We keep getting asked for a two-door upright freezer for restaurant and school kitchens: stainless, on wheels, plugged into an ordinary socket. Cooks load it with 18 x 26 inch sheet pans all day. It has to keep food at -18 °C or colder in a kitchen at 35 °C. I want at least 1,150 litres gross inside and six shelves that can be moved up and down, each good for 27 kg. Plan on 3,000 a year.

It goes into a 1,525 mm wide bay and gets there through a doorway 900 mm wide and 2,130 mm high in the clear. Keep it under 250 kg empty, with at least 100 mm under the panels for a mop. Power is a 115 V, 15 A outlet, so no more than 12 A running. The refrigerant has to have a warming potential below 150. Kitchen staff must be able to brush the condenser clean from the front without moving the cabinet. Upright corners inside need a radius of at least 6 mm so they wipe clean. There won't be a floor drain nearby.

People are rough with doors. Each one should open with a pull of 70 N or less, shut itself if it's let go early, and stay open past a right angle for loading. Somebody will lean on an open door, so allow 150 N at its free edge. Each door needs its own key lock. We're a normal catering-equipment maker: machining, sheet-metal work, welding, painting, foaming and refrigeration assembly in house, and the usual outside suppliers for castings, mouldings, extrusions, pressings, wirework, turned parts, electrical gear and refrigeration components.

---

**What the pans and the doorway fix**

A sheet pan is 457 x 660 mm. I put one pan on each shelf, with three shelves behind each door. The inside is 1,256 mm wide and 1,470 mm high, and runs 720 mm back from the frame. The door openings are 575 mm wide in the clear. The body is 1,372 mm wide, which leaves 76 mm each side in the bay. Front to back it measures 851 mm over the rocker switch and the rear screw heads.

Four loads size the structure: 27 kg on a shelf, 150 N on an open door, refrigerant pressure, and the loaded weight on the casters.

**The cooling unit goes under the food**

The machine bay needs about 370 mm of height wherever it goes. On top, it would keep the lowest shelf nearer the floor. But the condenser could then only be brushed from a ladder, and an 18 kg compressor would ride near the top of a cabinet that gets pushed around. I put it in the base. The condenser stands directly behind a louvred grille held by four screws.

The evaporator hangs from the ceiling inside. Two fans draw air up through a sloping panel and push it through the coil, and it falls down the back wall. Lines, drain and wiring run in a channel sunk into the back.

**Keeping heat out of a steel box**

The walls are 58 mm thick with about 57 mm of polyurethane foam, except at the rear channel, where 35 mm is left. At 55 K across about 8 m², the gain is 0.023 / 0.057 x 8 x 55 = 180 W. A 40 mm wall would let in about 260 W for volume that I don't need.

Steel must not run from the warm face to the cold liner. Extruded PVC profiles therefore line each opening and separate the two skins. The frame has to be magnetic for the door seals, so the front, sides and top are 0.8 mm 430 stainless. The liner is 0.6 mm 304, with 10 mm radii in its upright corners: bent at the back, and as welded-in coves in the two short ones at the front, above the door openings. A 60 W heater wire behind the frame keeps it from frosting.

**Doors that shut themselves**

A door weighs about 15 kg: 6.5 for the outer pan, 3.7 for the inner panel, and the rest in foam, seals and fittings. A rising hinge that closes by weight is simple. To give 4 Nm over 90° it must lift the door 4 x 1.57 / 147 = 43 mm, and there is only 15 mm between door and header. I use a bought 4 Nm spring cartridge that holds open past 90°. It adds only about 6 N to the pull at the handle.

The pivot is 19 mm in from the door's front and side faces. The corner swings 8 mm past the cabinet side on the way, which the bay allows.

A stop ends the swing at 120°. A stay arm would load it less, but it would hang across the opening where pans pass. The stop is an M6 screw of class 12.9 in the lower bracket, 22 mm from the pivot. Leaning on the door gives 150 x 0.659 = 99 Nm, so the screw takes 4.5 kN, or 224 MPa in shear. The lower bracket is 116 mm wide to spread that twist over three M5 bolts.

The handle is a pocket at the free edge. Fingers hook behind a 15 x 6 mm PVC bar backing the door skin, with 19 mm of depth behind it. Each lock sits in the header and turns a tongue 9 mm down into the top of the door.

**A sealed circuit for propane**

Propane meets the warming limit but burns, so I want few joints. A normal 16-pass condenser made of hairpins needs seven return bends and 14 brazed ends. Here two serpentine tubes are pushed into slotted fins from both edges and joined by one crossover with two brazed ends. At 38 bar, the 10 x 0.9 mm copper sees 3.8 x 4.55 / 0.9 = 19 MPa. The charge should come out near 150 g, to be settled on the first unit.

With no floor drain, defrost water runs down the back into a drawn stainless pan. The hot discharge line dips through the pan and evaporates the water.

**Shelves and base**

Each shelf is a 10 mm rod frame with two cross bars of the same rod and 19 wires, resting on four clips. Slots at 40 mm pitch set its height. With the load spread evenly, a cross bar passes 44 N to each side rod, so the inner rod sees 44 x 202 / 98.2 = 91 MPa. With all 27 kg between the cross bars it sees 66 x 202 / 98.2 = 136 MPa. An 8 mm rod would then see 66 x 202 / 50.3 = 265 MPa, above the steel's 235, and stay bent.

Loaded, the cabinet weighs 230 + 162 = 392 kg. Counting on three of the four casters, as is usual, gives 131 kg each, which 150 kg casters would carry. But if the cabinet rocks on two opposite ones they carry about 196 kg each, and a kitchen can't promise a level floor. So the casters are rated for 250 kg each, at a slightly higher price; that leaves room if my mass estimate is low. Their height and bolt pattern must still be checked against the base. Two hat-section rails tie them across the base.

**How it is made at 3,000 a year**

- Shell, liner, base, header and grille are laser-cut and mostly folded. That suits this volume without press tools, and asks for one thickness per piece, open corners and holes clear of bends.
- Hinge brackets are 5 mm steel, bent, then zinc plated.
- Door seals and thermal breaks are extruded and mitred, so each keeps one section.
- Bushes, handle cups and lock keepers are moulded with draft.
- Shelf clips, at 72,000 a year, are blanked from strip. Slotted shelf posts are punched and roll-formed.
- Compressor, fans, heater, controls, locks, casters and closers are bought. Their standard cut-outs and bolt patterns fix the holes.

**Order of assembly**

1. Build the base and outer shell and bolt on the casters.
2. Fit the thermal breaks, weld the two coves into the liner, slide it in from behind, close the back and pour the foam.
3. Hang the evaporator, slide in the condensing unit from the front, braze the lines, evacuate and charge.
4. Fit the evaporator housing, drain, lamp, channel cover and rear guard.
5. Fit shelf posts, clips and shelves, then the doors, header and grille.

**Check against the brief**

- Volume: met, about 1,300 litres gross for the 1,150 asked.
- Shelves: met, six, movable in 40 mm steps.
- Pans: met. A pan overhangs the shelf front by about 45 mm when kept clear of the air at the back, and still clears the door by over 30 mm.
- Shelf load: 91 MPa with an even load, and 136 MPa with all of it between the cross bars, are below the steel's 235. The inner rod may sag about 3 mm in the first case and 5 mm in the second. To be tested.
- -18 °C at 35 °C: to be tested. The doors have 45 mm of foam, but only 18 mm behind the handle pocket, where the skin may sweat; if it does, the foam there must get thicker.
- Bay: met, 1,372 mm with the doors shut; the full 120° swing needs the bay's side walls to end behind the doors. The buyer must still be asked whether they do; between longer walls the doors open only to about 97°. Doorway: met, 851 mm deep and 2,089 mm high over the screw heads, through 900 x 2,130 mm.
- Mass: to be checked by weighing the first one. I estimate 230 kg, and the 250 kg casters may add a little more.
- Floor clearance: met, 120 mm under the panels, 20 more than needed.
- Current: to be tested. The rated power gives 900 / 115 = 7.8 A at a power factor of 1, and 12 A is reached at 0.65, which a compressor motor can come near.
- Refrigerant: met, propane's warming potential is about 3 and the limit 150. Plain relays, switches and motors could light leaked gas, so the relays, switches, thermostat and fuses are bought as sealed types approved for propane, and the fans are brushless. The heater still needs an ignition check: I expect its surface at up to 340 °C, and propane lights at about 470 °C.
- Condenser cleaning: met, with the grille off.
- Corners: met, 10 mm in all the upright ones, where 6 is the least. The two short ones at the front, above the door openings, would be square where the sheets meet, so each has a 10 mm stainless cove welded in. The floor seam is square and sealed with silicone, which is harder to wipe.
- Door pull: to be tested; the seal magnets decide it.
- Hold-open: met by the cartridge, which holds past 90° of the 120° swing. Self-closing: to be tested, as its 4 Nm must also overcome the seal and the door switch's plunger.
- 150 N on an open door: to be tested. One hinge bolt alone, 98 mm from the bracket's edge, would see 99 / 0.098 = 1.0 kN, and an M5 takes over 3. The stop screw holds in shear, 224 MPa against about 730, but the closer catches its head up to 6 mm above the bracket. That bending must be worked out before release. So must the closer's spindle, which takes about the same 4.5 kN, and the door's 0.8 mm edge, which takes the 99 Nm. The short 22 mm radius makes this the hardest-worked joint, so it gets a load test.
- Locks: met, one per door.
- No floor drain: the pan's evaporation rate is to be tested. The drip tray falls to the back but is level along its length, so some water will stay in it and freeze. It still needs a fall along its length to the drain, which isn't in the model yet. The air baffle welded across its front part would dam off the drips from the fan panel, so five notches in its lower edge, 12 mm wide and 6 mm high, let them through to the drain.

One more weak spot: warm air leaves mainly through the rear guard, and nothing on the cabinet holds it off the wall. The installer must leave a gap, but the back should have spacers to keep it. Their depth has to be worked out from the condenser fan's airflow, and the doorway leaves 49 mm for them.

design.py (build123d, millimetres) builds the pieces and their assembly, and ends with product, the parts list, where each made piece names the folder of its shop programs. Its other words: bodies: what moves as one, the first standing still; joins: how the copies of a body hold; joints: a tree, each at 0 in the pose drawn; stops: copies that meet at the end of a range; followers: pushed along until they touch; rolls: how it runs on the floor; cables: drawn only; order: each copy with the way it comes from, and how far; show: about six seconds of the product at work; along: threaded on before the wire is fixed; carries: the load of its use; yearly: how many are made in a year; spec: the ratings, loads, sizes and flows of such a product. Part 1 of 3:

FILE: design.py
"""The doors face +x."""
from itertools import pairwise
from math import cos, radians, sin

from build123d import *


# Sheet and plate
SKIN, THIN, ALU, MEDIUM, HEAVY, PLATE = 0.8, 0.6, 1, 1.5, 2, 5
CUT_PLAY = 0.3  # of a piece in a laser-cut hole
CLEAR, PILOT = 4.5, 3.2  # holes for the 4.2 sheet-metal screws

# Cabinet; its front face is x = 0
WIDTH, DEPTH, HEIGHT, SKIRT_Z, FRONT = 1372, 778, 2085, 120, 60
HALF = WIDTH / 2
WALL, COVE, FRAME, LAP = 58, 10, 50, 20
NOSE = WALL - FRAME  # breaker between the steel frame and the opening

# Doors
DOOR_Z, DOOR_H, DOOR_GAP, DOOR_T = 499, 1334, 16, 38
DOOR_W, DOOR_TOP, DOOR_X = HALF - DOOR_GAP / 2, DOOR_Z + DOOR_H, FRONT - DOOR_T
DOOR_Y, DOOR_MID = HALF - DOOR_W / 2, DOOR_Z + DOOR_H / 2
PIVOT_X, PIVOT_Y, SWING = FRONT - DOOR_T / 2, HALF - DOOR_T / 2, 120
HANDLE_Y, HANDLE_W, HANDLE_H, HANDLE_RIM = 92, 82, 328, 5
CUP_DEPTH, CUP_R, CUP_RIM, FINGER_ROOM, BEZEL_LIP, PLASTIC, DRAFT = 27, 6, 5, 18, 4, 2, 2
GRIP, GRIP_R, GRIP_L = (15, 6), 2, 300
MOUTH, CUP = (HANDLE_W - 2 * HANDLE_RIM, HANDLE_H - 2 * HANDLE_RIM), (HANDLE_W + FINGER_ROOM, HANDLE_H)
GASKET_T, GASKET_IN, GASKET_W, PROFILE = 12, 12, 24, 1.5
DART, PANEL_IN, SQUEEZE = GASKET_IN + GASKET_W / 2, 33, 2

# Hinges
BRACKET_W, BRACKET_LEG, BOLT_ROWS = 36, 82, (32, 50, 68)
LOWER_LEG, LEDGE, BOLT_COLUMNS, BOLT_EDGE, BACKING_W = 48, 30, (0, 40, 80), 12, 26
PIN_D, SOCKET_D, COLLAR_D, SQUARE, STOP_R, FLANGE_T = 12, 18, 30, 8, 22, 3
PIN_L, PIN_HEAD, PIN_FIT, BUSH_L, CLOSER_L, FLANGE_SCREWS = 36, (16, 3), 0.06, 20, 140, (32, 52)
LOWER_Z, WASHER_T = DOOR_Z - 14, 2.5

# Liner and openings
IN_Y, IN_X, FLOOR_Z, CEILING_Z = HALF - WALL, WALL - DEPTH, DOOR_Z + WALL, HEIGHT - WALL
LINTEL_Z, MULLION, SILL_Z = DOOR_TOP - WALL, 100, LOWER_Z - LOWER_LEG - 2
OPEN_W, OPEN_H = IN_Y - MULLION / 2, LINTEL_Z - FLOOR_Z
DUCT_Y, DUCT_W, DUCT_D, DUCT_LIP, DUCT_TOP = 494, 104, 22, 18, HEIGHT - 30

# Header
HEADER_Z, CONTROL_Z, CONTROL_Y, ROCKER_Y, BADGE_Y = DOOR_TOP + 15, 1962, 525, 606, -514
CONTROL_CUT, ROCKER_CUT, BADGE = (71, 29), (22, 30), (150, 75)  # standard controller and rocker cut-outs
LOCK_Y, LOCK_Z, LOCK_D, LOCK_FLATS = 105, 1884, 19, 16  # standard cam-lock hole
TONGUE_X, TONGUE_L, TONGUE_W, TONGUE_T = 38, 60, 20, 3
KEEPER_X, KEEPER_Y, KEEPER, KEEPER_R, KEEPER_RIM = TONGUE_X + TONGUE_T / 2, 120, (11, 58, 14), 3, 3
SWITCH_Y, SWITCH_CUT, RAIL_L, RAIL_W, CLEAT_L = 300, (28, 14), 1200, 22, 80

# Grille
GRILLE_TOP, CAP_W, LOUVRES, LOUVRE_PITCH, LOUVRE_LIP, LOUVRE_RISE, LOUVRE_X = 478, 30, 3, 86, 14, 48, 12

# Casters and base
CASTER_X, CASTER_Y, WHEEL_D, WHEEL_W, TRAIL = (-70, -685), 595, 100, 32, 25
BASE_Z, CASTER_HOLES, CASTER_T, HAT_H = 128, (80, 60), 3, 25  # standard 80 x 60 caster plate
TRAY_X, TRAY_Y, TRAY_L, TRAY_W = -385, 250, 750, 560
TRAY_Z = BASE_Z + HEAVY + HAT_H + HEAVY  # its upper face
POST_W, GUARD_H, VENT, VENT_PITCH, VENTS = 45, 360, (10, 130), (20, 150), (24, 2)

# Cooling circuit
TUBE_D, BEND_D, TUBE_WALL, CAPILLARY_D, CAPILLARY_WALL, DRAIN_D = 10, 8, 0.9, 2.2, 0.5, 12
FIN_NECK = 9.2  # of the keyhole slots, into which the serpentines are pushed from both edges
PITCH, FIN, STUB, SOCKET, COIL_Y, COIL_EAR, OVERHANG, ELBOW_L, INLET_DROP = 32, 0.15, 20, 10, 450, 18, 4, 40, 48
COIL_R, LINE_R, DRAIN_R, DRAIN_TUBE_D = PITCH / 2, 2 * TUBE_D, 36, DRAIN_D + 2
CAPILLARY_R = LINE_R + (TUBE_D + CAPILLARY_D) / 2
LINE_Y, LINE_X, DRAIN_Y, WIRE_Y, WIRE_Z, SLEEVE_D, FRAME_WIRE_Y = 506, 9 - DEPTH, 460, 530, HEIGHT - 80, 18, 600
CONDENSER = {"depth": 64, "rows": 8, "fins": 84, "pitch": 5, "x": -68, "z": TRAY_Z + 132}
EVAPORATOR = {"depth": 96, "rows": 4, "fins": 130, "pitch": 6, "x": -548, "z": CEILING_Z - 68}
SHROUD_X, BIG_FAN, SMALL_FAN, FAN_Y = -150, (225, 80, 170), (200, 60, 162), 200  # fans: side, depth, hole pitch
COMPRESSOR_X, COMPRESSOR_Y, FEET, MOUNT_H, PORT_Z = -460, 330, (190, 120), 18, TRAY_Z + 150
PAN_X, PAN_Y, PAN, PAN_RIM, PAN_R = -675, 355, (130, 260, 40), 10, 5
HOUSING_X, HOUSING_Y, HOUSING_L, HOUSING_FRONT = -190, 64, 968, 92
FAN_PANEL, FAN_TILT, DRIP_L, DRIP_FALL = 260, 15, 200, 3
WEEP, WEEP_PITCH, WEEPS = (12, 6), 200, 5  # notches that let water pass under the air baffle
HEATER_DROP, HEATER_D, HEATER_SPAN, PROBE_D = 74, 8, 50, 6
BOX_X, BOX_Y, LAMP_X, LAMP_L, LUG_T = -660, 90, -115, 400, 1.3

# Shelves
PILASTER_Z, PILASTER_L, PILASTER_H, CROWN, PILASTER_W = 590, 1160, 10, 18, 42
SLOT, SLOT_R, SLOT_PITCH, SLOTS, SHELF_SLOTS, CLIP_REACH = (14, 3), 0.5, 40, 28, (5, 13, 21), 18
ROD_D, WIRE_D, WIRES, WIRE_PITCH, SHELF_R, SHELF_GAP = 10, 4, 19, 29.5, 15, 20
WIRE_RISE = (ROD_D + WIRE_D) / 2 - 0.04  # the welds sink the wires into the rods
SHELF_OUT = IN_Y - PILASTER_H - CLIP_REACH
SHELF_W, SHELF_D = SHELF_OUT - SHELF_GAP / 2, -IN_X - WALL - THIN - 2 * (PILASTER_H + CLIP_REACH)

X, Y, Z = Vector(1, 0, 0), Vector(0, 1, 0), Vector(0, 0, 1)
SIDES = (-1, 1)  # left, right
ON_Z = (Align.CENTER, Align.CENTER, Align.MIN)
UNDER_Z = (Align.CENTER, Align.CENTER, Align.MAX)


def at(point, z_dir, x_dir=None):
    return Location(Plane(origin=Vector(point), x_dir=x_dir, z_dir=z_dir))


def grid(x_pitch, y_pitch):
    return [Pos(i * x_pitch / 2, j * y_pitch / 2) for i in SIDES for j in SIDES]


def copies(piece, places):
    return [place * piece for place in places]


def within(outer, inner):
    return [p * q for p in outer for q in inner]


def coil_length(coil):
    return (coil["fins"] - 1) * coil["pitch"] + FIN


def passes(coil):
    """Heights of the tube's passes, from the top down."""
    return [((coil["rows"] - 1) / 2 - i) * PITCH for i in range(coil["rows"])]


def mouths(coil):
    """Ends of the two serpentines in the order of flow: down the rear one, then down the front one."""
    return [Vector(x, passes(coil)[i], coil_length(coil) + STUB - SOCKET) for x in (PITCH / 2, -PITCH / 2) for i in (0, -1)]


def coil_place(coil):
    return at((coil["x"], COIL_Y - coil_length(coil), coil["z"]), Y, -X)


def coil_port(coil, end):
    """Mouth of the elbow on the inlet (0) or the outlet (-1)."""
    tube = mouths(coil)[end]
    return Vector(coil["x"] - tube.X - ELBOW_L, LINE_Y, coil["z"] + tube.Y)


# Places of the pieces
SIDE_AT = [Pos(0, s * HALF, SKIRT_Z) for s in SIDES]
BASE_END_AT = [Pos(-DEPTH / 2, s * (HALF - SKIN), (BASE_Z + DOOR_Z) / 2) for s in SIDES]
TOP_AT = at((-DEPTH / 2, 0, HEIGHT), -Z, X)
BOTTOM_AT = Pos(-(DEPTH + SKIN) / 2, 0, DOOR_Z)
BACK_AT = at((-DEPTH - THIN, 0, (DOOR_Z + HEIGHT) / 2), X, Y)
DUCT_AT = Pos(-DEPTH, DUCT_Y, DOOR_Z)
COVER_AT = at((-DEPTH - THIN, DUCT_Y, (DOOR_Z + DUCT_TOP) / 2), -X, -Y)
LINER_AT = Pos(IN_X, 0, FLOOR_Z)
LINER_END = (-WALL - IN_X + 2 * THIN, 2 * (IN_Y + 2 * THIN))
FLOOR_AT = Pos(-WALL - LINER_END[0] / 2, 0, FLOOR_Z - THIN)
CEILING_AT = at((-WALL - LINER_END[0] / 2, 0, CEILING_Z + THIN), -Z, X)
COVE_AT = [at((-WALL - 2 * THIN, s * (IN_Y - THIN), LINTEL_Z), Z, way) for s, way in zip(SIDES, (-Y, X))]
MULLION_BACK_AT = at((-WALL, 0, DOOR_MID), -X, -Y)
OPENINGS = [Pos(0, s * (IN_Y - OPEN_W / 2), DOOR_MID) for s in SIDES]
HEADER_AT = at((FRONT, 0, (HEADER_Z + HEIGHT) / 2), -X, -Y)
RAIL_AT, CLEAT_AT = [at((0, 0, z), -Z, X) for z in (HEIGHT - SKIN, HEADER_Z)]
HINGE_RAIL_AT = Pos(-SKIN, 0, SILL_Z)
SILL_AT = at((0, 0, SILL_Z), X, Y)
GUARD_AT = at((SKIN - DEPTH, 0, BASE_Z + GUARD_H / 2), -X, -Y)
CAP_AT = SIDE_AT
LOUVRE_AT = [Pos(FRONT - SKIN, 0, SKIRT_Z + i * LOUVRE_PITCH) for i in range(LOUVRES + 1)]  # the last is the band
DOOR_AT = [at((0, s * DOOR_Y, DOOR_MID), s * Z, X) for s in SIDES]
DOOR_ENDS = [at((PIVOT_X, PIVOT_Y - DOOR_Y, s * DOOR_H / 2), s * Z, s * X) for s in SIDES]
KEEPER_ENDS = [at((KEEPER_X, KEEPER_Y - DOOR_Y, s * DOOR_H / 2), s * Z, X) for s in SIDES]
HANDLE_AT = at((FRONT, HANDLE_Y - DOOR_Y, 0), X, Y)
CUP_AT = HANDLE_AT * Pos(-FINGER_ROOM / 2, 0, -SKIN)
GRIP_AT = HANDLE_AT * at((-MOUTH[0] / 2 - PLASTIC - 1 - GRIP[0] / 2, 0, -SKIN - GRIP[1] / 2), -Y, X)
LOWER_AT = [Pos(0, s * PIVOT_Y, LOWER_Z) for s in SIDES]
STOP_AT = within(LOWER_AT, [Pos(PIVOT_X - STOP_R, 0, 0)])
UPPER_AT = [at((0, s * PIVOT_Y, HEADER_Z - PLATE), -Z, X) for s in SIDES]
CLOSER_AT = [Pos(PIVOT_X, s * PIVOT_Y, DOOR_Z) for s in SIDES]
BUSH_AT = [at((PIVOT_X, s * PIVOT_Y, DOOR_TOP), Z, s * X) for s in SIDES]
PIN_AT = [Pos(PIVOT_X, s * PIVOT_Y, HEADER_Z) for s in SIDES]
LOCK_AT = [at((FRONT, s * LOCK_Y, LOCK_Z), X, s * Y) for s in SIDES]
SWITCH_AT = [Pos(PIVOT_X, s * SWITCH_Y, HEADER_Z) for s in SIDES]
CASTER_AT = [Pos(x, s * CASTER_Y, BASE_Z) for x in CASTER_X for s in SIDES]
AXLE = Pos(-TRAIL, 0, WHEEL_D / 2 - BASE_Z)
HAT_AT = [Pos(x, 0, BASE_Z + HEAVY) for x in CASTER_X]
TRAY_AT = Pos(TRAY_X, TRAY_Y, TRAY_Z - HEAVY)
COMPRESSOR_AT = Pos(COMPRESSOR_X, COMPRESSOR_Y, TRAY_Z + MOUNT_H)
MOUNT_AT = [Pos(COMPRESSOR_X, COMPRESSOR_Y, TRAY_Z) * p for p in grid(*FEET)]
CONDENSER_Y = COIL_Y - coil_length(CONDENSER) / 2
SHROUD_AT = at((SHROUD_X, CONDENSER_Y, CONDENSER["z"]), X, Y)
BIG_FAN_AT = at((SHROUD_X, CONDENSER_Y, CONDENSER["z"]), -X, Y)
CONDENSER_PLATES = [at((CONDENSER["x"], CONDENSER_Y + s * coil_length(CONDENSER) / 2, CONDENSER["z"]), s * Y, s * X) for s in SIDES]
EVAPORATOR_PLATES = [at((EVAPORATOR["x"], COIL_Y - (1 - s) * coil_length(EVAPORATOR) / 2, EVAPORATOR["z"]), s * Y, -s * X) for s in SIDES]
HEATER_AT = EVAPORATOR_PLATES[1] * Pos(0, -HEATER_DROP, MEDIUM)
HOUSING_AT = Pos(HOUSING_X, HOUSING_Y, CEILING_Z)
HOUSING_END_AT = [at((-410, HOUSING_Y + s * HOUSING_L / 2, CEILING_Z), Z, s * X) for s in SIDES]
FAN_PANEL_AT = HOUSING_AT * Pos(0, 0, -HOUSING_FRONT) * Rot(0, -FAN_TILT, 0)
DRIP_AT = FAN_PANEL_AT * Pos(-FAN_PANEL, 0, 0) * Rot(0, FAN_TILT - DRIP_FALL, 0)
SMALL_FAN_AT = [FAN_PANEL_AT * Pos(-FAN_PANEL / 2, s * FAN_Y, ALU) for s in SIDES]
SPOUT_AT = DRIP_AT * Pos(14 - DRIP_L, DRAIN_Y - HOUSING_Y, ALU)
BAFFLE_FOOT = (DRIP_AT * Pos(-38, 0, ALU)).position
BAFFLE_AT = Pos(BAFFLE_FOOT.X, COIL_Y - coil_length(EVAPORATOR) / 2, EVAPORATOR["z"] - EVAPORATOR["rows"] * PITCH / 2 - 1)
PROBE_AT = [at((HOUSING_X, 400, CEILING_Z - 60), X), EVAPORATOR_PLATES[1] * Pos(-56, 0, MEDIUM)]
SLEEVE_AT = [at((x, WIRE_Y, WIRE_Z), X) for x in (DUCT_D - DEPTH - 2, -WALL - 3)]
WIRE_GROMMET_AT = [at((x, y, WIRE_Z), X) for x, y in ((HOUSING_X, WIRE_Y), (BAFFLE_FOOT.X, WIRE_Y), (0, FRAME_WIRE_Y))]
PILASTER_AT = [at((x, s * y, PILASTER_Z), Z, s * way if way == -Y else way) for s in SIDES
               for x, y, way in ((IN_X, 26, X), (IN_X, 570, X), (-WALL - THIN, 26, -X), (-120, IN_Y, -Y))]
SLOT_Z = [(PILASTER_L - (SLOTS - 1) * SLOT_PITCH) / 2 + i * SLOT_PITCH for i in range(SLOTS)]
SEATS = [SLOT_Z[i] - SLOT[0] / 2 for i in SHELF_SLOTS]
SHELF_AT = [Pos((IN_X - WALL - THIN) / 2, s * (SHELF_OUT - SHELF_W / 2), PILASTER_Z + z + ROD_D / 2) for s in SIDES for z in SEATS]

# Fasteners: each stands on the face that it bears on
HINGE_BOLTS = ([p * at((PLATE, -s * y, -BOLT_ROWS[0]), X) for p, s in zip(LOWER_AT, SIDES) for y in BOLT_COLUMNS]
               + [p * at((PLATE, 0, -z), X) for p in UPPER_AT for z in BOLT_ROWS])
FLANGE_BOLTS = [p * Pos(0, -y, FLANGE_T) for s, bush in zip(SIDES, BUSH_AT) for y in FLANGE_SCREWS
                for p in (bush, at((PIVOT_X, s * PIVOT_Y, DOOR_Z), -Z, -s * X))]
CASTER_BOLTS = [p * q * Pos(0, 0, 2 * HEAVY) for p in CASTER_AT for q in grid(*CASTER_HOLES)]
GRILLE_RIVETS = [at((FRONT, s * (HALF - CAP_W / 2), SKIRT_Z + LOUVRE_LIP / 2 + i * LOUVRE_PITCH), X) for s in SIDES for i in range(LOUVRES + 2)]
GRILLE_SCREWS = [at((SKIN, s * (HALF - 38), SKIRT_Z + i * LOUVRE_PITCH - 5), X) for s in SIDES for i in (1, LOUVRES)]
HEADER_SCREWS = [Pos(RAIL_W - 9, y, HEIGHT) for y in (-500, 0, 500)]
CLEAT_PIN = Pos(RAIL_W - 9, 0, HEADER_Z - MEDIUM)
GUARD_SCREWS = [GUARD_AT * Pos(s * (HALF - 13), z, SKIN) for s in SIDES for z in (-150, 0, 150)]
BACK_SCREWS = [at((-DEPTH - THIN, s * y, z), -X) for z in (DOOR_Z + 11, HEIGHT - 11) for s in SIDES for y in (210, 630)]
COVER_SCREWS = [COVER_AT * p * Pos(0, 0, THIN) for p in grid(DUCT_W + DUCT_LIP, 1200)]
TRAY_SCREWS = [Pos(x, TRAY_Y + y, TRAY_Z) for x in CASTER_X for y in (-TRAY_W / 2 + 14, TRAY_W / 2 - 14)]
FOOT_SCREWS = [p * at((s * 41, CONDENSER["z"] - TRAY_Z - MEDIUM, 14), -Y) for p in CONDENSER_PLATES for s in SIDES]
SHROUD_SCREWS = [at((CONDENSER["x"] - 41, CONDENSER_Y + s * (coil_length(CONDENSER) / 2 + MEDIUM + SKIN), CONDENSER["z"] + z), s * Y)
                 for s in SIDES for z in (-64, 64)]
HANGER_SCREWS = [p * at((s * 57, CEILING_Z - EVAPORATOR["z"] - MEDIUM, 14), -Y) for p in EVAPORATOR_PLATES for s in SIDES]
HEATER_SCREWS = [HEATER_AT * Pos(s * 42, 0, 1) for s in SIDES]
BIG_FAN_SCREWS = [SHROUD_AT * p * Pos(0, 0, SKIN) for p in grid(BIG_FAN[2], BIG_FAN[2])]
SMALL_FAN_SCREWS = [fan * p * at((0, 0, -ALU), -Z) for fan in SMALL_FAN_AT for p in grid(SMALL_FAN[2], SMALL_FAN[2])]
HOUSING_SCREWS = [p * at((x, 13, -ALU), -Z) for p in HOUSING_END_AT for x in (-200, 200)]
LAMP_SCREWS = [at((LAMP_X, s * (LAMP_L / 2 + 10), CEILING_Z - PLASTIC), -Z) for s in SIDES]
BOX_SCREWS = [Pos(BOX_X + s * 70, BOX_Y, TRAY_Z + PLASTIC) for s in SIDES]
PAD_AT = [Pos(p.position.X, p.position.Y, CEILING_Z + THIN) for p in HANGER_SCREWS + HOUSING_SCREWS]
EARTH_ON = {"Unit tray-1": HEAVY, "Cross rail-2": HEAVY, "Evaporator plate-2": MEDIUM, "Air baffle-1": ALU, "Header-1": SKIN}
EARTH_AT = [Pos(BOX_X + 110, BOX_Y, TRAY_Z), HAT_AT[1] * Pos(0, -80, HAT_H), EVAPORATOR_PLATES[1] * Pos(0, -PITCH, MEDIUM) * Rot(0, 0, 180),
            at((BAFFLE_FOOT.X, LINE_Y, CEILING_Z - 120), X), at((40, 560, HEIGHT - SKIN), -Z)]
PILASTER_HOLES = [at((SKIN, s * (PILASTER_W / 2 - 5.5), z), X) for s in SIDES for z in (60, PILASTER_L - 60)]
PILASTER_SCREWS = [p * q for p in PILASTER_AT for q in PILASTER_HOLES]

# Runs of the lines, corner by corner
DISCHARGE_PORT = Vector(COMPRESSOR_X - 100, COMPRESSOR_Y + 70, PORT_Z)
SUCTION_PORT = Vector(COMPRESSOR_X - 40, LINE_Y, PORT_Z)
DRIER_L, REDUCER_L, SPOUT_DROP, SPOUT_L = 100, 30, 56, 56
SPOUT_END = (SPOUT_AT * Pos(-SPOUT_L, 0, -SPOUT_DROP)).position
SPOUT_WAY = Vector(-cos(radians(DRIP_FALL)), 0, -sin(radians(DRIP_FALL)))


def down_the_duct(top, bottom, x):
    return [top, Vector(x, top.Y, top.Z), Vector(x, top.Y, bottom.Z), bottom]


HOT_IN = coil_port(CONDENSER, 0) + SOCKET * X
DISCHARGE = [DISCHARGE_PORT + SOCKET * X, *[Vector(PAN_X + 20, y, z) for y, z in (  # dips through the condensate pan
    (DISCHARGE_PORT.Y, PORT_Z), (DISCHARGE_PORT.Y, TRAY_Z + 12), (PAN_Y - 90, TRAY_Z + 12), (PAN_Y - 90, HOT_IN.Z), (LINE_Y, HOT_IN.Z))], HOT_IN]
SUCTION = down_the_duct(coil_port(EVAPORATOR, -1) + SOCKET * X, SUCTION_PORT + SOCKET * X, LINE_X + 4)
INLET_PORT = coil_port(EVAPORATOR, 0) - INLET_DROP * Z  # keeps the torch away from the foam in the ceiling
CAPILLARY = down_the_duct(INLET_PORT - (REDUCER_L - 2 * SOCKET) * X, coil_port(CONDENSER, -1) - (DRIER_L - 2 * SOCKET) * X,
                          LINE_X + 4 - (TUBE_D + CAPILLARY_D) / 2)  # lies on the suction line, which cools it
DRAIN_KNEE = SPOUT_END + SPOUT_WAY * ((LINE_X + 2 - SPOUT_END.X) / SPOUT_WAY.X)
DRAIN = [SPOUT_END - SOCKET * SPOUT_WAY, DRAIN_KNEE, Vector(DRAIN_KNEE.X, DRAIN_Y, TRAY_Z + 130), Vector(DRAIN_KNEE.X + 70, DRAIN_Y, TRAY_Z + 60)]


# Features that many pieces share
def inner_radius(t):
    return 6 if t == PLATE else max(t, 1)

def strip(points, t, radius=None):
    """Section of a bent sheet whose metal lies to the left of the points."""
    points = [Vector(p) for p in points]
    normals = [Z.cross(b - a).normalized() for a, b in pairwise(points)]
    middle = [p + (a + b) * (t / 2 / (1 + a.dot(b))) for p, a, b in zip(points, normals[:1] + normals, normals + normals[-1:])]
    with BuildSketch() as section:
        with BuildLine():
            FilletPolyline(*middle, radius=(radius or inner_radius(t)) + t / 2)
        trace(line_width=t)
    return section.sketch


def folded(points, t, length, plane=Plane.XZ):
    """A bent section, drawn out evenly to both sides of its plane."""
    with BuildPart() as sheet:
        with BuildSketch(plane):
            add(strip(points, t))
        extrude(amount=length / 2, both=True)
    return sheet.part

def tray(length, width, t, flanges):
    """A sheet with flanges up on its +x, +y, -x and -y edges, each (height, set back from the corners) or None."""
    bend = inner_radius(t) + t
    trim = [bend if flange else 0 for flange in flanges]
    with BuildPart() as sheet:
        with Locations(((trim[2] - trim[0]) / 2, (trim[3] - trim[1]) / 2)):
            Box(length - trim[0] - trim[2], width - trim[1] - trim[3], t, align=ON_Z)
        for i, flange in enumerate(flanges):
            if flange:
                edge, span = (width / 2, length) if i % 2 else (length / 2, width)
                add(folded([(edge - bend - 1, 0), (edge, 0), (edge, flange[0])], t, span - 2 * max(flange[1], bend)), rotation=(0, 0, 90 * i))
    return sheet.part


def holes(place, fasteners, d, reach=7):
    """Cuts the piece that stands at place, where the fasteners pass."""
    with Locations(*[place.inverse() * fastener for fastener in fasteners]):
        Cylinder(d / 2, 2 * reach, mode=Mode.SUBTRACT)


def crossings(x):
    """Where the suction line, the capillary and the drain cross the wall at x."""
    return [at(point + way * ((x - point.X) / way.X), X) for point, way in ((SUCTION[0], X), (CAPILLARY[0], X), (SPOUT_END, SPOUT_WAY))]


def line_holes(place, play, reach=7):
    """Cuts the piece that stands at place, where the lines and the wire sleeve cross the back wall."""
    for crossing, d in zip(crossings(IN_X), (TUBE_D, CAPILLARY_D, DRAIN_TUBE_D + 2)):
        holes(place, [crossing], d + play, reach)
    holes(place, [at((IN_X, WIRE_Y, WIRE_Z), X)], SLEEVE_D + 0.1, reach)


def mitred(length, outline, hollows=()):
    """A profile along x with both ends mitred; y points into the frame."""
    with BuildPart() as bar:
        with BuildSketch(Plane.YZ):
            Polygon(*outline, align=None)
            for hollow in hollows:
                Polygon(*hollow, align=None, mode=Mode.SUBTRACT)
        extrude(amount=length, both=True)
        for s in SIDES:
            split(bisect_by=Plane((s * length / 2, 0, 0), z_dir=(s, 1, 0)), keep=Keep.BOTTOM)
    return bar.part


def rectangle(u0, u1, v0, v1):
    return [(u0, v0), (u1, v0), (u1, v1), (u0, v1)]


def rails(height):
    return [at((0, 0, s * height / 2), X, -s * Y) for s in SIDES]


def stiles(width):
    return [at((0, s * width / 2, 0), X, s * Z) for s in SIDES]


def pipe(points, d, wall, radius):
    """Tube or rod bent through the points, with its origin at the first."""
    with BuildPart() as tube:
        with BuildLine() as path:
            FilletPolyline(*[Vector(p) - Vector(points[0]) for p in points], radius=radius)
        with BuildSketch(Plane((0, 0, 0), z_dir=Vector(points[1]) - Vector(points[0]))):
            Circle(d / 2)
            if wall:
                Circle(d / 2 - wall, mode=Mode.SUBTRACT)
        sweep(path=path.line)
    return tube.part


def serpentine(rows, pitch, length, stub, d, wall):
    """Passes along z from 0 to length, joined by half circles; both ends stand out by stub."""
    ys = [((rows - 1) / 2 - i) * pitch for i in range(rows)]
    with BuildPart() as tube:
        with BuildLine(Plane.YZ) as path:
            for y in ys:
                Line((y, 0), (y, length + stub * (y in (ys[0], ys[-1]))))
            for i, (a, b) in enumerate(pairwise(ys)):
                z, bulge = (length, pitch / 2) if i % 2 else (0, -pitch / 2)
                ThreePointArc((a, z), ((a + b) / 2, z + bulge), (b, z))
        with BuildSketch(Plane((0, ys[0], length + stub))):
            Circle(d / 2)
            if wall:
                Circle(d / 2 - wall, mode=Mode.SUBTRACT)
        sweep(path=path.wire())
    return tube.part


def cup(length, width, depth, corner, rim, wall):
    """A moulded tub that hangs under z = 0, with a rim round its mouth."""
    with BuildPart() as tub:
        with BuildSketch():
            RectangleRounded(length, width, corner)
        extrude(amount=-depth, taper=DRAFT)
        with BuildSketch():
            RectangleRounded(length + 2 * rim, width + 2 * rim, corner + rim)
        extrude(amount=-wall)
        with BuildSketch():
            RectangleRounded(length - 2 * wall, width - 2 * wall, corner - wall)
        extrude(amount=wall - depth, taper=DRAFT, mode=Mode.SUBTRACT)
    return tub.part


def revolved(*profile):
    with BuildPart() as part:
        with BuildSketch(Plane.XZ):
            Polygon(*profile, align=None)
        revolve()
    return part.part


# Cabinet shell
def make_right_side():
    with BuildPart() as side:
        with BuildSketch():
            add(strip([(0, -FRAME), (0, 0), (-DEPTH, 0)], SKIN))
        extrude(amount=HEIGHT - SKIRT_Z)
        holes(SIDE_AT[1], HINGE_BOLTS, 5.5)
        holes(SIDE_AT[1], GRILLE_SCREWS, CLEAR)
    return side.part


def make_left_side():
    return mirror(make_right_side(), Plane.XZ)


def make_top():
    """Its deep front flange is the frame over the doors."""
    with BuildPart() as top:
        add(tray(DEPTH, WIDTH - 2 * SKIN, SKIN, [(HEIGHT - LINTEL_Z - NOSE, FRAME - SKIN), (LAP, 0), (LAP, 0), (LAP, 0)]))
        holes(TOP_AT, BACK_SCREWS, PILOT)
        holes(TOP_AT, WIRE_GROMMET_AT[2:], SLEEVE_D)
        holes(TOP_AT, SLEEVE_AT[1:], SLEEVE_D + 0.1, WALL + 10)
    return top.part


def make_bottom():
    with BuildPart() as bottom:
        add(tray(DEPTH - SKIN, WIDTH - 2 * SKIN, THIN, [(LAP, FRAME), (LAP, 2), (LAP, 2), (LAP, 2)]))
        holes(BOTTOM_AT, BACK_SCREWS, PILOT)
        with Locations(BOTTOM_AT.inverse() * DUCT_AT):
            Box(2 * DUCT_D + 1, DUCT_W + 2 * DUCT_LIP + 2, 3 * LAP, mode=Mode.SUBTRACT)
        Hole(12.5)  # the foam is poured through here
    return bottom.part


def make_sill():
    with BuildPart() as sill:
        Box(WIDTH - 2 * FRAME, FLOOR_Z - NOSE - SILL_Z, SKIN, align=(Align.CENTER, Align.MIN, Align.MAX))
        holes(SILL_AT, HINGE_BOLTS, 5.5)
    return sill.part


def make_mullion_face():
    with BuildPart() as face:
        Box(MULLION - 2 * NOSE, OPEN_H + 2 * NOSE, SKIN, align=UNDER_Z)
    return face.part


def make_mullion_back():
    with BuildPart() as back:
        Box(MULLION, OPEN_H, THIN, align=ON_Z)
        holes(MULLION_BACK_AT, PILASTER_SCREWS, PILOT)
    return back.part


def make_back():
    with BuildPart() as back:
        add(tray(WIDTH - 2 * SKIN, HEIGHT - DOOR_Z, THIN, [(LAP, LAP + 2), None] * 2))
        with Locations(BACK_AT.inverse() * DUCT_AT):
            Box(10, DUCT_W, DUCT_TOP - DOOR_Z, align=ON_Z, mode=Mode.SUBTRACT)
        holes(BACK_AT, BACK_SCREWS + COVER_SCREWS, CLEAR)
    return back.part


def make_rear_channel():
    """Sunk into the back wall for the lines, the drain and the wiring."""
    w, lip = DUCT_W / 2, DUCT_W / 2 + DUCT_LIP
    with BuildPart() as channel:
        with BuildSketch():
            add(strip([(0, lip), (0, w), (DUCT_D - SKIN, w), (DUCT_D - SKIN, -w), (0, -w), (0, -lip)], SKIN))
        extrude(amount=DUCT_TOP - DOOR_Z)
        holes(DUCT_AT, COVER_SCREWS, PILOT)
        holes(DUCT_AT, SLEEVE_AT[:1], SLEEVE_D + 0.1)
        with Locations(*[DUCT_AT.inverse() * Pos(DUCT_D - DEPTH, line[1].Y, line[1].Z - 10) for line in (SUCTION, CAPILLARY, DRAIN)]):
            Box(4, 20, 44, mode=Mode.SUBTRACT)  # windows for the lines' bends
    return channel.part


def make_channel_cover():
    with BuildPart() as cover:
        Box(DUCT_W + 2 * DUCT_LIP, DUCT_TOP - DOOR_Z + LAP, THIN, align=ON_Z)
        holes(COVER_AT, COVER_SCREWS, CLEAR)
    return cover.part


def make_liner():
    front = -WALL - IN_X
    with BuildPart() as liner:
        with BuildSketch(Plane.XY.offset(1)):
            add(strip([(front - 2 * THIN, -IN_Y), (0, -IN_Y), (0, IN_Y), (front - 2 * THIN, IN_Y)], THIN, COVE))
        extrude(amount=CEILING_Z - FLOOR_Z - 2)
        holes(LINER_AT, PILASTER_SCREWS, PILOT)
        line_holes(LINER_AT, 1)
    return liner.part


def make_liner_floor():
    return tray(*LINER_END, THIN, [None, (LAP, 0), (LAP, 0), (LAP, 0)])


def make_liner_ceiling():
    with BuildPart() as ceiling:
        add(tray(*LINER_END, THIN, [(CEILING_Z + THIN - LINTEL_Z, 0), (10, 0), (10, 0), (10, 0)]))
        holes(CEILING_AT, PAD_AT, CLEAR)
        holes(CEILING_AT, LAMP_SCREWS, PILOT)
        holes(CEILING_AT, SLEEVE_AT[1:], SLEEVE_D + 0.1)
    return ceiling.part


def make_corner_cove():
    """Rounds an upright front corner of the liner, over the door opening."""
    with BuildPart() as cove:
        with BuildSketch():
            add(strip([(-2 * COVE, 0), (0, 0), (0, -2 * COVE)], THIN, COVE))
        extrude(amount=CEILING_Z - LINTEL_Z - 2)  # stays clear of the ceiling's bend
    return cove.part


def make_ceiling_pad():
    """Foamed in over the ceiling, for the screws that the coil and its housing hang on."""
    with BuildPart() as pad:
        with BuildSketch():
            RectangleRounded(40, 40, 3)
            Circle(2, mode=Mode.SUBTRACT)  # M4
        extrude(amount=PLATE)
    return pad.part


BREAKER = [(PROFILE, 0), (-NOSE, 0), (-NOSE, -SKIN), (-2 * NOSE, -SKIN), (-2 * NOSE, -SKIN - PROFILE), (0, -SKIN - PROFILE),
           (0, PROFILE - WALL), (-NOSE, PROFILE - WALL), (-NOSE, -WALL), (PROFILE, -WALL)]


def make_breaker_rail():
    return mitred(OPEN_W, BREAKER)


def make_breaker_stile():
    return mitred(OPEN_H, BREAKER)


FOAM_AT = Pos(-SKIN, 0, DOOR_Z + THIN)
FOAM = (DEPTH - SKIN, WIDTH - 2 * SKIN, HEIGHT - SKIN - DOOR_Z - THIN)


def make_cabinet_foam():
    front = (Align.MAX, Align.CENTER, Align.MIN)
    with BuildPart() as foam:
        Box(*FOAM, align=front)
        fillet(foam.edges().filter_by(Axis.X), 3)
        with Locations(FOAM_AT.inverse() * Pos(0, 0, FLOOR_Z - THIN)):
            Box(THIN - IN_X, 2 * (IN_Y + THIN), CEILING_Z - FLOOR_Z + 2 * THIN, align=front, mode=Mode.SUBTRACT)
        with Locations(FOAM_AT.inverse() * DUCT_AT):
            Box(2 * DUCT_D, DUCT_W + 2 * SKIN, DUCT_TOP - DOOR_Z, align=ON_Z, mode=Mode.SUBTRACT)
        with Locations(*[FOAM_AT.inverse() * p * Pos(0, 0, -BOLT_ROWS[1]) for p in UPPER_AT]):
            Box(24, BACKING_W, BOLT_ROWS[2] - BOLT_ROWS[0] + 2 * BOLT_EDGE, mode=Mode.SUBTRACT)
        line_holes(FOAM_AT, 2, WALL)
    return foam.part


FRAME_FOAM_AT = at((-SKIN, 0, LINTEL_Z), X, Y)


def make_frame_foam():
    """Fills the wall over the doors and the mullion."""
    with BuildPart() as foam:
        with BuildSketch():
            Rectangle(2 * (IN_Y + THIN), CEILING_Z + THIN - LINTEL_Z, align=(Align.CENTER, Align.MIN))
            Rectangle(MULLION, OPEN_H + THIN, align=(Align.CENTER, Align.MAX))
        extrude(amount=SKIN - WALL)
        holes(FRAME_FOAM_AT, SLEEVE_AT[1:], SLEEVE_D + 0.1, WALL + 10)
    return foam.part


SLEEVE_L, SLEEVE_WALL = 64, 1.5


def make_wire_sleeve():
    with BuildPart() as sleeve:
        Cylinder(SLEEVE_D / 2, SLEEVE_L, align=ON_Z)
        Hole(SLEEVE_D / 2 - SLEEVE_WALL)
    return sleeve.part


def line_seal(d):
    r = d / 2 + 0.02
    return revolved((r, 0), (20, 0), (r + 2, 6), (r, 6))


# Base and casters
def make_right_base_end():
    with BuildPart() as end:
        add(tray(DEPTH - 2 * SKIN, DOOR_Z - BASE_Z, HEAVY, [(POST_W, 0), (40, 0), (22, 0), (140, 0)]), rotation=(90, 0, 0))
        holes(BASE_END_AT[1], CASTER_BOLTS, 9)
        holes(BASE_END_AT[1], HINGE_BOLTS, 5.5, 10)
        holes(BASE_END_AT[1], GRILLE_SCREWS + GUARD_SCREWS, PILOT)
    return end.part


def make_left_base_end():
    return mirror(make_right_base_end(), Plane.XZ)


def make_cross_rail():
    crown, foot, rise = 20, 55, HAT_H - HEAVY
    with BuildPart() as rail:
        add(folded([(-foot, 0), (-crown, 0), (-crown, rise), (crown, rise), (crown, 0), (foot, 0)], HEAVY, WIDTH - 12))
        holes(HAT_AT[0], CASTER_BOLTS, 9)
        holes(HAT_AT[0], TRAY_SCREWS, PILOT)
        holes(HAT_AT[1], EARTH_AT[1:2], 4)
    return rail.part


def make_hinge_rail():
    """A channel behind the sill, which takes the twist of the door stops."""
    height = DOOR_Z - SILL_Z
    with BuildPart() as rail:
        add(folded([(-40, 0), (0, 0), (0, height), (-40, height)], HEAVY, WIDTH - 2 * (POST_W + 1)))
        holes(HINGE_RAIL_AT, HINGE_BOLTS, 5.5, 10)
    return rail.part


def make_rear_guard():
    """Keeps fingers off the hot lines, lets the air out and braces the base."""
    with BuildPart() as guard:
        with BuildSketch():
            Rectangle(WIDTH - 4, GUARD_H)
            with Locations((-TRAY_Y, 0)), GridLocations(*VENT_PITCH, *VENTS):
                Rectangle(*VENT, mode=Mode.SUBTRACT)
        extrude(amount=SKIN)
        holes(GUARD_AT, GUARD_SCREWS, CLEAR)
    return guard.part


def make_caster_plate():
    with BuildPart() as plate:
        with BuildSketch():
            RectangleRounded(CASTER_HOLES[0] + 22, CASTER_HOLES[1] + 20, 8)
            with Locations(*grid(*CASTER_HOLES)):
                Circle(4.5, mode=Mode.SUBTRACT)
        extrude(amount=-CASTER_T)
        add(revolved((0, 0), (30, 0), (30, -10), (6, -10), (6, -16.1), (11, -16.1), (11, -20), (0, -20)))  # ball race and king pin
    return plate.part


def make_caster_fork():
    x, z, cheek = -TRAIL, WHEEL_D / 2 - BASE_Z, WHEEL_W / 2 + 2
    with BuildPart() as fork:
        add(revolved((6.1, -10), (34, -10), (34, -16), (6.1, -16)))
        for y in (cheek, -cheek - 3):
            with BuildSketch(Plane.XZ.offset(y)):
                Polygon((x - 14, z - 10), (x + 22, z - 10), (34, -13), (x - 14, -13), align=None)
            extrude(amount=3)
        with Locations(*[(x, s * (cheek + 3), z + 23) for s in SIDES]):
            Cylinder(2.5, 20)  # stiffening ribs
        with Locations(AXLE * Rot(90, 0, 0)):
            add(revolved((0, -27), (8, -27), (8, -24), (6, -24), (6, 24), (8, 24), (8, 27), (0, 27)))
    return fork.part


def make_caster_wheel():
    with BuildPart() as wheel:
        Cylinder(WHEEL_D / 2, WHEEL_W)
        fillet(wheel.edges().filter_by(GeomType.CIRCLE), 5)
        Cylinder(13, WHEEL_W + 3.6)
        Hole(6.1)
    return wheel.part


def make_caster_pedal():
    with BuildPart() as pedal:
        with BuildSketch():
            Polygon((-36, 12), (-36, -5), (-23, -5), (-17, -18), (12, -14), (42, -2), (14, 12), align=None)
            Circle(6.1, mode=Mode.SUBTRACT)
        extrude(amount=2.8)
        with BuildSketch():
            Polygon(*rectangle(-36, -14, 9.5, 12), align=None)
            Polygon((22, 8), (21, 5.8), (41, -2.4), (42, -2), align=None)
        extrude(amount=16)  # treads
    return pedal.part


# Doors: each is the same either way up
def make_door_pan():
    with BuildPart() as pan:
        with Locations(at((FRONT, 0, 0), -X, Y)):
            add(tray(DOOR_W, DOOR_H, SKIN, [(DOOR_T, 0)] * 4))
        with Locations(HANDLE_AT):
            Box(*[size + 2 * PLASTIC + 0.4 for size in MOUTH], 10, mode=Mode.SUBTRACT)
        with Locations(*KEEPER_ENDS):
            Box(KEEPER[0] + 0.4, KEEPER[1] + 0.4, 10, mode=Mode.SUBTRACT)
        holes(Pos(), DOOR_ENDS, SOCKET_D + 0.4)
        holes(DOOR_AT[1], FLANGE_BOLTS, 5.5)
    return pan.part


def make_door_panel():
    with BuildPart() as panel:
        Box(DOOR_W - 2 * PANEL_IN, DOOR_H - 2 * PANEL_IN, THIN, align=ON_Z)
    return panel.part


def make_door_foam():
    with BuildPart() as foam:
        with BuildSketch(Plane.YZ.offset(DOOR_X)):
            RectangleRounded(DOOR_W - 2 * SKIN, DOOR_H - 2 * SKIN, 3)
        extrude(amount=DOOR_T - SKIN)
        with BuildSketch(Plane.YZ.offset(GASKET_T + PROFILE + THIN)):
            RectangleRounded(DOOR_W - 2 * PANEL_IN, DOOR_H - 2 * PANEL_IN, 3)
        extrude(amount=DOOR_X)
        with Locations(CUP_AT):
            Box(*CUP, CUP_DEPTH, align=UNDER_Z, mode=Mode.SUBTRACT)
        with Locations(*KEEPER_ENDS):
            Box(*KEEPER, align=UNDER_Z, mode=Mode.SUBTRACT)
        with Locations(*DOOR_ENDS):
            Cylinder(SOCKET_D / 2 + 0.2, CLOSER_L, align=UNDER_Z, mode=Mode.SUBTRACT)
            with Locations((0, -24, 0)):
                Box(28, 78, 10, align=UNDER_Z, mode=Mode.SUBTRACT)
    return foam.part


def make_door_plate():
    with BuildPart() as plate:
        with BuildSketch():
            with Locations((0, -24)):
                RectangleRounded(28, 78, 3)
            Circle(SOCKET_D / 2 + 0.2, mode=Mode.SUBTRACT)
            with Locations(*[(0, -y) for y in FLANGE_SCREWS]):
                Circle(2.5, mode=Mode.SUBTRACT)  # M5
        extrude(amount=PLATE)
    return plate.part


def mirrored(half, u):
    return [(u + a, v) for a, v in half] + [(u - a, v) for a, v in reversed(half)]


# The retainer sits in the pan's edge, carries the inner panel and has the groove for the gasket's dart
LAND = GASKET_T + PROFILE
RETAINER = [(SKIN, DOOR_X - PROFILE), (GASKET_IN, DOOR_X - PROFILE), (GASKET_IN, GASKET_T),
            *mirrored([(-1.2, GASKET_T), (-1.2, LAND), (-4, LAND), (-4, LAND + 4)], DART), (PANEL_IN + 9, GASKET_T), (PANEL_IN + 9, LAND),
            *mirrored([(5.5, LAND), (5.5, LAND + 5.5)], DART), (GASKET_IN + PROFILE, LAND), (GASKET_IN + PROFILE, DOOR_X),
            (SKIN + PROFILE, DOOR_X), (SKIN + PROFILE, DOOR_X + 4), (SKIN, DOOR_X + 4)]
MAGNET = rectangle(DART - 5, DART + 5, 0.8, 3.8)
LIP = [(8, 1), (10, -SQUEEZE), (10.8, -SQUEEZE), (9, 2)]  # drawn free; the magnet pulls it flat on the frame
GASKET = mirrored([(7, 0), *LIP, (GASKET_W / 2, 5), (GASKET_W / 2, GASKET_T), (1, GASKET_T), (1, LAND), (3, LAND), (0.5, LAND + 3.5)], DART)
GASKET_HOLLOWS = [MAGNET, mirrored([(10.4, 4.6), (11.2, 5.4), (11.2, GASKET_T - 1)], DART)]


def make_retainer_rail():
    return mitred(DOOR_W, RETAINER)

def make_retainer_stile():
    return mitred(DOOR_H, RETAINER)


def make_gasket_rail():
    return mitred(DOOR_W, GASKET, GASKET_HOLLOWS)


def make_gasket_stile():
    return mitred(DOOR_H, GASKET, GASKET_HOLLOWS)

def make_handle_bezel():
    with BuildPart() as bezel:
        with BuildSketch():
            RectangleRounded(HANDLE_W, HANDLE_H, 3)
        extrude(amount=PLASTIC, taper=DRAFT)
        with BuildSketch():
            RectangleRounded(MOUTH[0] + 2 * PLASTIC, MOUTH[1] + 2 * PLASTIC, 3)
        extrude(amount=-BEZEL_LIP, taper=DRAFT)  # covers the cut edge
        with BuildSketch(Plane.XY.offset(PLASTIC)):
            RectangleRounded(*MOUTH, 1.5)
        extrude(amount=-BEZEL_LIP - PLASTIC, taper=DRAFT, mode=Mode.SUBTRACT)
    return bezel.part


def make_handle_grip():
    """The fingers hook behind it, and it bears on the back of the door's skin."""
    with BuildPart() as grip:
        with BuildSketch():
            RectangleRounded(*GRIP, GRIP_R)
        extrude(amount=GRIP_L / 2, both=True)
    return grip.part


def make_handle_cup():
    return cup(*CUP, CUP_DEPTH, CUP_R, CUP_RIM, PLASTIC)


def make_lock_keeper():
    return cup(*KEEPER[:2], KEEPER[2] + PROFILE, KEEPER_R, KEEPER_RIM, PROFILE)


# Hinges
def bracket(leg, spread=0):
    with BuildPart() as part:
        with Locations((0, -spread / 2, 0)):
            add(folded([(LEDGE, 0), (0, 0), (0, -leg)], PLATE, BRACKET_W + spread))
        with BuildSketch(), Locations((PIVOT_X, 0)):
            Circle(BRACKET_W / 2)
            Rectangle(PIVOT_X - LEDGE, BRACKET_W, align=(Align.MAX, Align.CENTER))
        extrude(amount=-PLATE)
    return part.part


def make_right_lower_bracket():
    with BuildPart() as part:
        add(bracket(LOWER_LEG, BOLT_COLUMNS[2]))  # wide, to carry the stop
        holes(LOWER_AT[1], HINGE_BOLTS, 5.5)
        with Locations((PIVOT_X, 0, 0)):
            Box(SQUARE + CUT_PLAY, SQUARE + CUT_PLAY, 3 * PLATE, mode=Mode.SUBTRACT)  # holds the closer's spindle still
        with Locations((PIVOT_X - STOP_R, 0, 0)):
            Hole(3, PLATE)  # M6, for the stop screw
    return part.part


def make_left_lower_bracket():
    return mirror(make_right_lower_bracket(), Plane.XZ)


def make_upper_bracket():
    with BuildPart() as part:
        add(bracket(BRACKET_LEG))
        holes(UPPER_AT[1], HINGE_BOLTS, 5.5)
        with Locations((PIVOT_X, 0, 0)):
            Hole(PIN_D / 2, PLATE)
    return part.part


def backing_plate(bolts):
    with BuildPart() as plate:
        with BuildSketch():
            RectangleRounded(BACKING_W, bolts[2] - bolts[0] + 2 * BOLT_EDGE, 3)
            with Locations(*[(0, y - bolts[1]) for y in bolts]):
                Circle(2.5, mode=Mode.SUBTRACT)  # M5
        extrude(amount=PLATE)
    return plate.part


def make_upper_backing_plate():
    return backing_plate(BOLT_ROWS)


def make_lower_backing_plate():
    return backing_plate(BOLT_COLUMNS)


PIN = [(PIN_D / 2 - 1.5, -PIN_L), (PIN_D / 2 - 0.1, 2.5 - PIN_L), (PIN_D / 2 - 0.1, -PLATE - 1), ((PIN_D + PIN_FIT) / 2, -PLATE),
       ((PIN_D + PIN_FIT) / 2, 0), (PIN_HEAD[0] / 2, 0), (PIN_HEAD[0] / 2, PIN_HEAD[1])]


def make_hinge_pin():
    return revolved((0, -PIN_L), *PIN, (0, PIN_HEAD[1]))


def hinge_flange():
    with BuildSketch() as flange:
        SlotCenterPoint((0, -FLANGE_SCREWS[1] / 2), (0, 0), 20)
        Circle(COLLAR_D / 2)
        with Locations(*[(0, -y) for y in FLANGE_SCREWS]):
            Circle(2.75, mode=Mode.SUBTRACT)
    return flange.sketch


def make_hinge_bush():
    with BuildPart() as bush:
        with BuildSketch():
            add(hinge_flange())
        extrude(amount=FLANGE_T)
        with BuildSketch():
            Circle(COLLAR_D / 2)
            Circle(COLLAR_D / 2 - 2.5, mode=Mode.SUBTRACT)
        extrude(amount=8, taper=1)
        with BuildSketch():
            Circle(SOCKET_D / 2)
        extrude(amount=-BUSH_L, taper=0.5)
        with BuildSketch(Plane.XY.offset(-BUSH_L)):
            Circle(PIN_D / 2)
        extrude(amount=BUSH_L + FLANGE_T, taper=-0.6, mode=Mode.SUBTRACT)
    return bush.part


def make_right_closer():
    drop = DOOR_Z - LOWER_Z - WASHER_T
    with BuildPart() as closer:
        with BuildSketch():
            add(hinge_flange())
        extrude(amount=-FLANGE_T)
        with BuildSketch():
            Circle(COLLAR_D / 2)
            Polygon((-STOP_R - 3, 5), (0, 5), (-6, 13.5), (-STOP_R - 2, 9), align=None, rotation=-SWING)  # meets the stop screw
        extrude(amount=-drop)
        Cylinder(SOCKET_D / 2, CLOSER_L, align=ON_Z)
        Cylinder(PIN_D / 2 + 0.05, 2 * (CLOSER_L - 10), mode=Mode.SUBTRACT)
    return closer.part


def make_left_closer():
    return mirror(make_right_closer(), Plane.XZ)


def make_closer_spindle():
    with BuildPart() as spindle:
        Cylinder(PIN_D / 2, DOOR_Z - LOWER_Z + CLOSER_L - 10, align=ON_Z)
        Box(SQUARE, SQUARE, PLATE, align=UNDER_Z)
    return spindle.part


# Header
def lock_section(play=0):
    with BuildSketch() as section:
        Circle((LOCK_D + play) / 2)
        Rectangle(LOCK_FLATS + play, 2 * LOCK_D, mode=Mode.INTERSECT)
    return section.sketch


def make_header():
    local = HEADER_AT.inverse()
    with BuildPart() as header:
        add(tray(WIDTH, HEIGHT - HEADER_Z, SKIN, [(FRONT, 0)] * 4))
        with BuildSketch():
            with Locations(*[(s * LOCK_Y, LOCK_Z - HEADER_AT.position.Z) for s in SIDES]):
                add(lock_section(CUT_PLAY))
            for y, cut in ((CONTROL_Y, CONTROL_CUT), (ROCKER_Y, ROCKER_CUT)):
                with Locations((-y, CONTROL_Z - HEADER_AT.position.Z)):
                    Rectangle(*cut)
        extrude(amount=SKIN, mode=Mode.SUBTRACT)
        with Locations(*[local * p for p in SWITCH_AT]):
            Box(*SWITCH_CUT, 5, mode=Mode.SUBTRACT)
        with Locations(*[local * Pos(KEEPER_X, s * (KEEPER_Y + 6), HEADER_Z) for s in SIDES]):
            Box(TONGUE_T + 2, 66, 5, mode=Mode.SUBTRACT)  # for the lock tongues
        with Locations(*[local * p for p in UPPER_AT]):
            Box(26, BRACKET_W + 0.8, 14, mode=Mode.SUBTRACT)  # for the brackets' legs
        holes(HEADER_AT, PIN_AT, PIN_HEAD[0] + 0.5)  # its lower edge hooks over the heads of the hinge pins
        holes(HEADER_AT, [*HEADER_SCREWS, CLEAT_PIN], CLEAR)
        holes(HEADER_AT, EARTH_AT[4:], 4)
    return header.part


def make_header_rail():
    with BuildPart() as rail:
        add(folded([(0, LAP), (0, 0), (RAIL_W, 0)], MEDIUM, RAIL_L))
        holes(RAIL_AT, HEADER_SCREWS, PILOT)
    return rail.part


def make_header_cleat():
    """Its pin holds the header's lower edge between the locks."""
    with BuildPart() as cleat:
        add(folded([(0, LAP), (0, 0), (RAIL_W, 0)], MEDIUM, CLEAT_L))
        holes(CLEAT_AT, [CLEAT_PIN], 4)
    return cleat.part


def make_badge():
    with BuildPart() as badge:
        Box(*BADGE, THIN, align=ON_Z)
    return badge.part


def snap_in(cut, bezel, depth):
    """Bezel, body and barbs of a unit that clips into the header."""
    with BuildPart() as unit:
        Box(*bezel, align=ON_Z)
        fillet(unit.edges().filter_by(Axis.Z), 2)
        Box(cut[0] - 0.2, cut[1] - 0.2, depth, align=UNDER_Z)
        with BuildSketch(Plane.XZ):
            Polygon(*mirrored([(cut[0] / 2 - 0.1, -6), (cut[0] / 2 + 0.4, -SKIN)], 0), align=None)
        extrude(amount=3, both=True)
    return unit.part


def make_controller():
    with BuildPart() as controller:
        add(snap_in(CONTROL_CUT, (80, 38, 4), 34))
        with Locations((0, 0, 3)):
            Box(48, 26, 1, align=ON_Z, mode=Mode.SUBTRACT)
        with Locations(*[Pos(0, 0, 4) * p for p in grid(64, 14)]):
            Box(9, 9, 0.6, align=ON_Z)  # keys
    return controller.part


def make_display():
    with BuildPart() as display:
        Box(48, 26, 1, align=ON_Z)
    return display.part


def make_switch_body():
    with BuildPart() as body:
        add(snap_in(ROCKER_CUT, (27, 35, 2), 24))
        with Locations((0, 0, -6)):
            Box(19, 27, 10, align=ON_Z, mode=Mode.SUBTRACT)
    return body.part


def make_switch_rocker():
    with BuildPart() as rocker:
        with BuildSketch(Plane.YZ):
            Polygon((0, -4), (12, -1), (12, 4), (0, 4.5), (-12, 8), (-12, -1), align=None)
        extrude(amount=9.4, both=True)
    return rocker.part


def make_door_switch():
    with BuildPart() as body:
        add(snap_in(SWITCH_CUT, (33, 18, 2), 30))
        with Locations((0, 0, -27)):
            Box(24.2, 8.2, 30, align=ON_Z, mode=Mode.SUBTRACT)
    return body.part


def make_switch_plunger():
    reach = HEADER_Z - DOOR_TOP
    with BuildPart() as plunger:
        with BuildSketch(Plane.XZ):
            Polygon((-12, -24), (12, -24), (12, reach - 8), (-8, reach), (-12, reach), align=None)
        extrude(amount=4, both=True)
    return plunger.part


LOCK_L = FRONT - TONGUE_X - TONGUE_T - 1


def make_lock_barrel():
    with BuildPart() as barrel:
        with BuildSketch():
            add(lock_section())
        extrude(amount=-LOCK_L)
        Cone(11.5, 10, 3, align=ON_Z)
        Hole(6.05)
    return barrel.part


def make_lock_plug():
    with BuildPart() as plug:
        add(revolved((0, 3), (6, 3), (6, -LOCK_L), (7.5, -LOCK_L), (7.5, -LOCK_L - 1), (0, -LOCK_L - 1)))
        with Locations((0, 0, -LOCK_L - 1)):
            Box(SQUARE, SQUARE, TONGUE_T - 0.2, align=UNDER_Z)
            Cylinder(2, 14, mode=Mode.SUBTRACT)  # M4
        with Locations((0, 0, 3)):
            Box(2.2, 8, 20, mode=Mode.SUBTRACT)  # keyway
    return plug.part


def make_lock_nut():
    with BuildPart() as nut:
        with BuildSketch():
            RegularPolygon(11, 6, major_radius=False)
            Circle(LOCK_D / 2, mode=Mode.SUBTRACT)
        extrude(amount=4)
    return nut.part


def make_lock_tongue():
    with BuildPart() as tongue:
        with BuildSketch():
            SlotCenterPoint(((TONGUE_L - TONGUE_W / 2) / 2, 0), (0, 0), TONGUE_W)
            Rectangle(SQUARE + CUT_PLAY, SQUARE + CUT_PLAY, mode=Mode.SUBTRACT)
        extrude(amount=TONGUE_T)
    return tongue.part


# Grille
def make_right_grille_cap():
    with BuildPart() as cap:
        with BuildSketch():
            add(strip([(FRONT, -CAP_W), (FRONT, 0), (0, 0), (0, -46)], SKIN))
        extrude(amount=GRILLE_TOP - SKIRT_Z)
        with Locations((0, 0, LOWER_Z - LOWER_LEG - SKIRT_Z - 3)):
            Box(3.6, 2 * FRAME, LOWER_LEG, align=ON_Z, mode=Mode.SUBTRACT)  # room for the hinge bracket
        holes(CAP_AT[1], GRILLE_RIVETS, 3.1)
        holes(CAP_AT[1], GRILLE_SCREWS, CLEAR)
    return cap.part


def make_left_grille_cap():
    return mirror(make_right_grille_cap(), Plane.XZ)
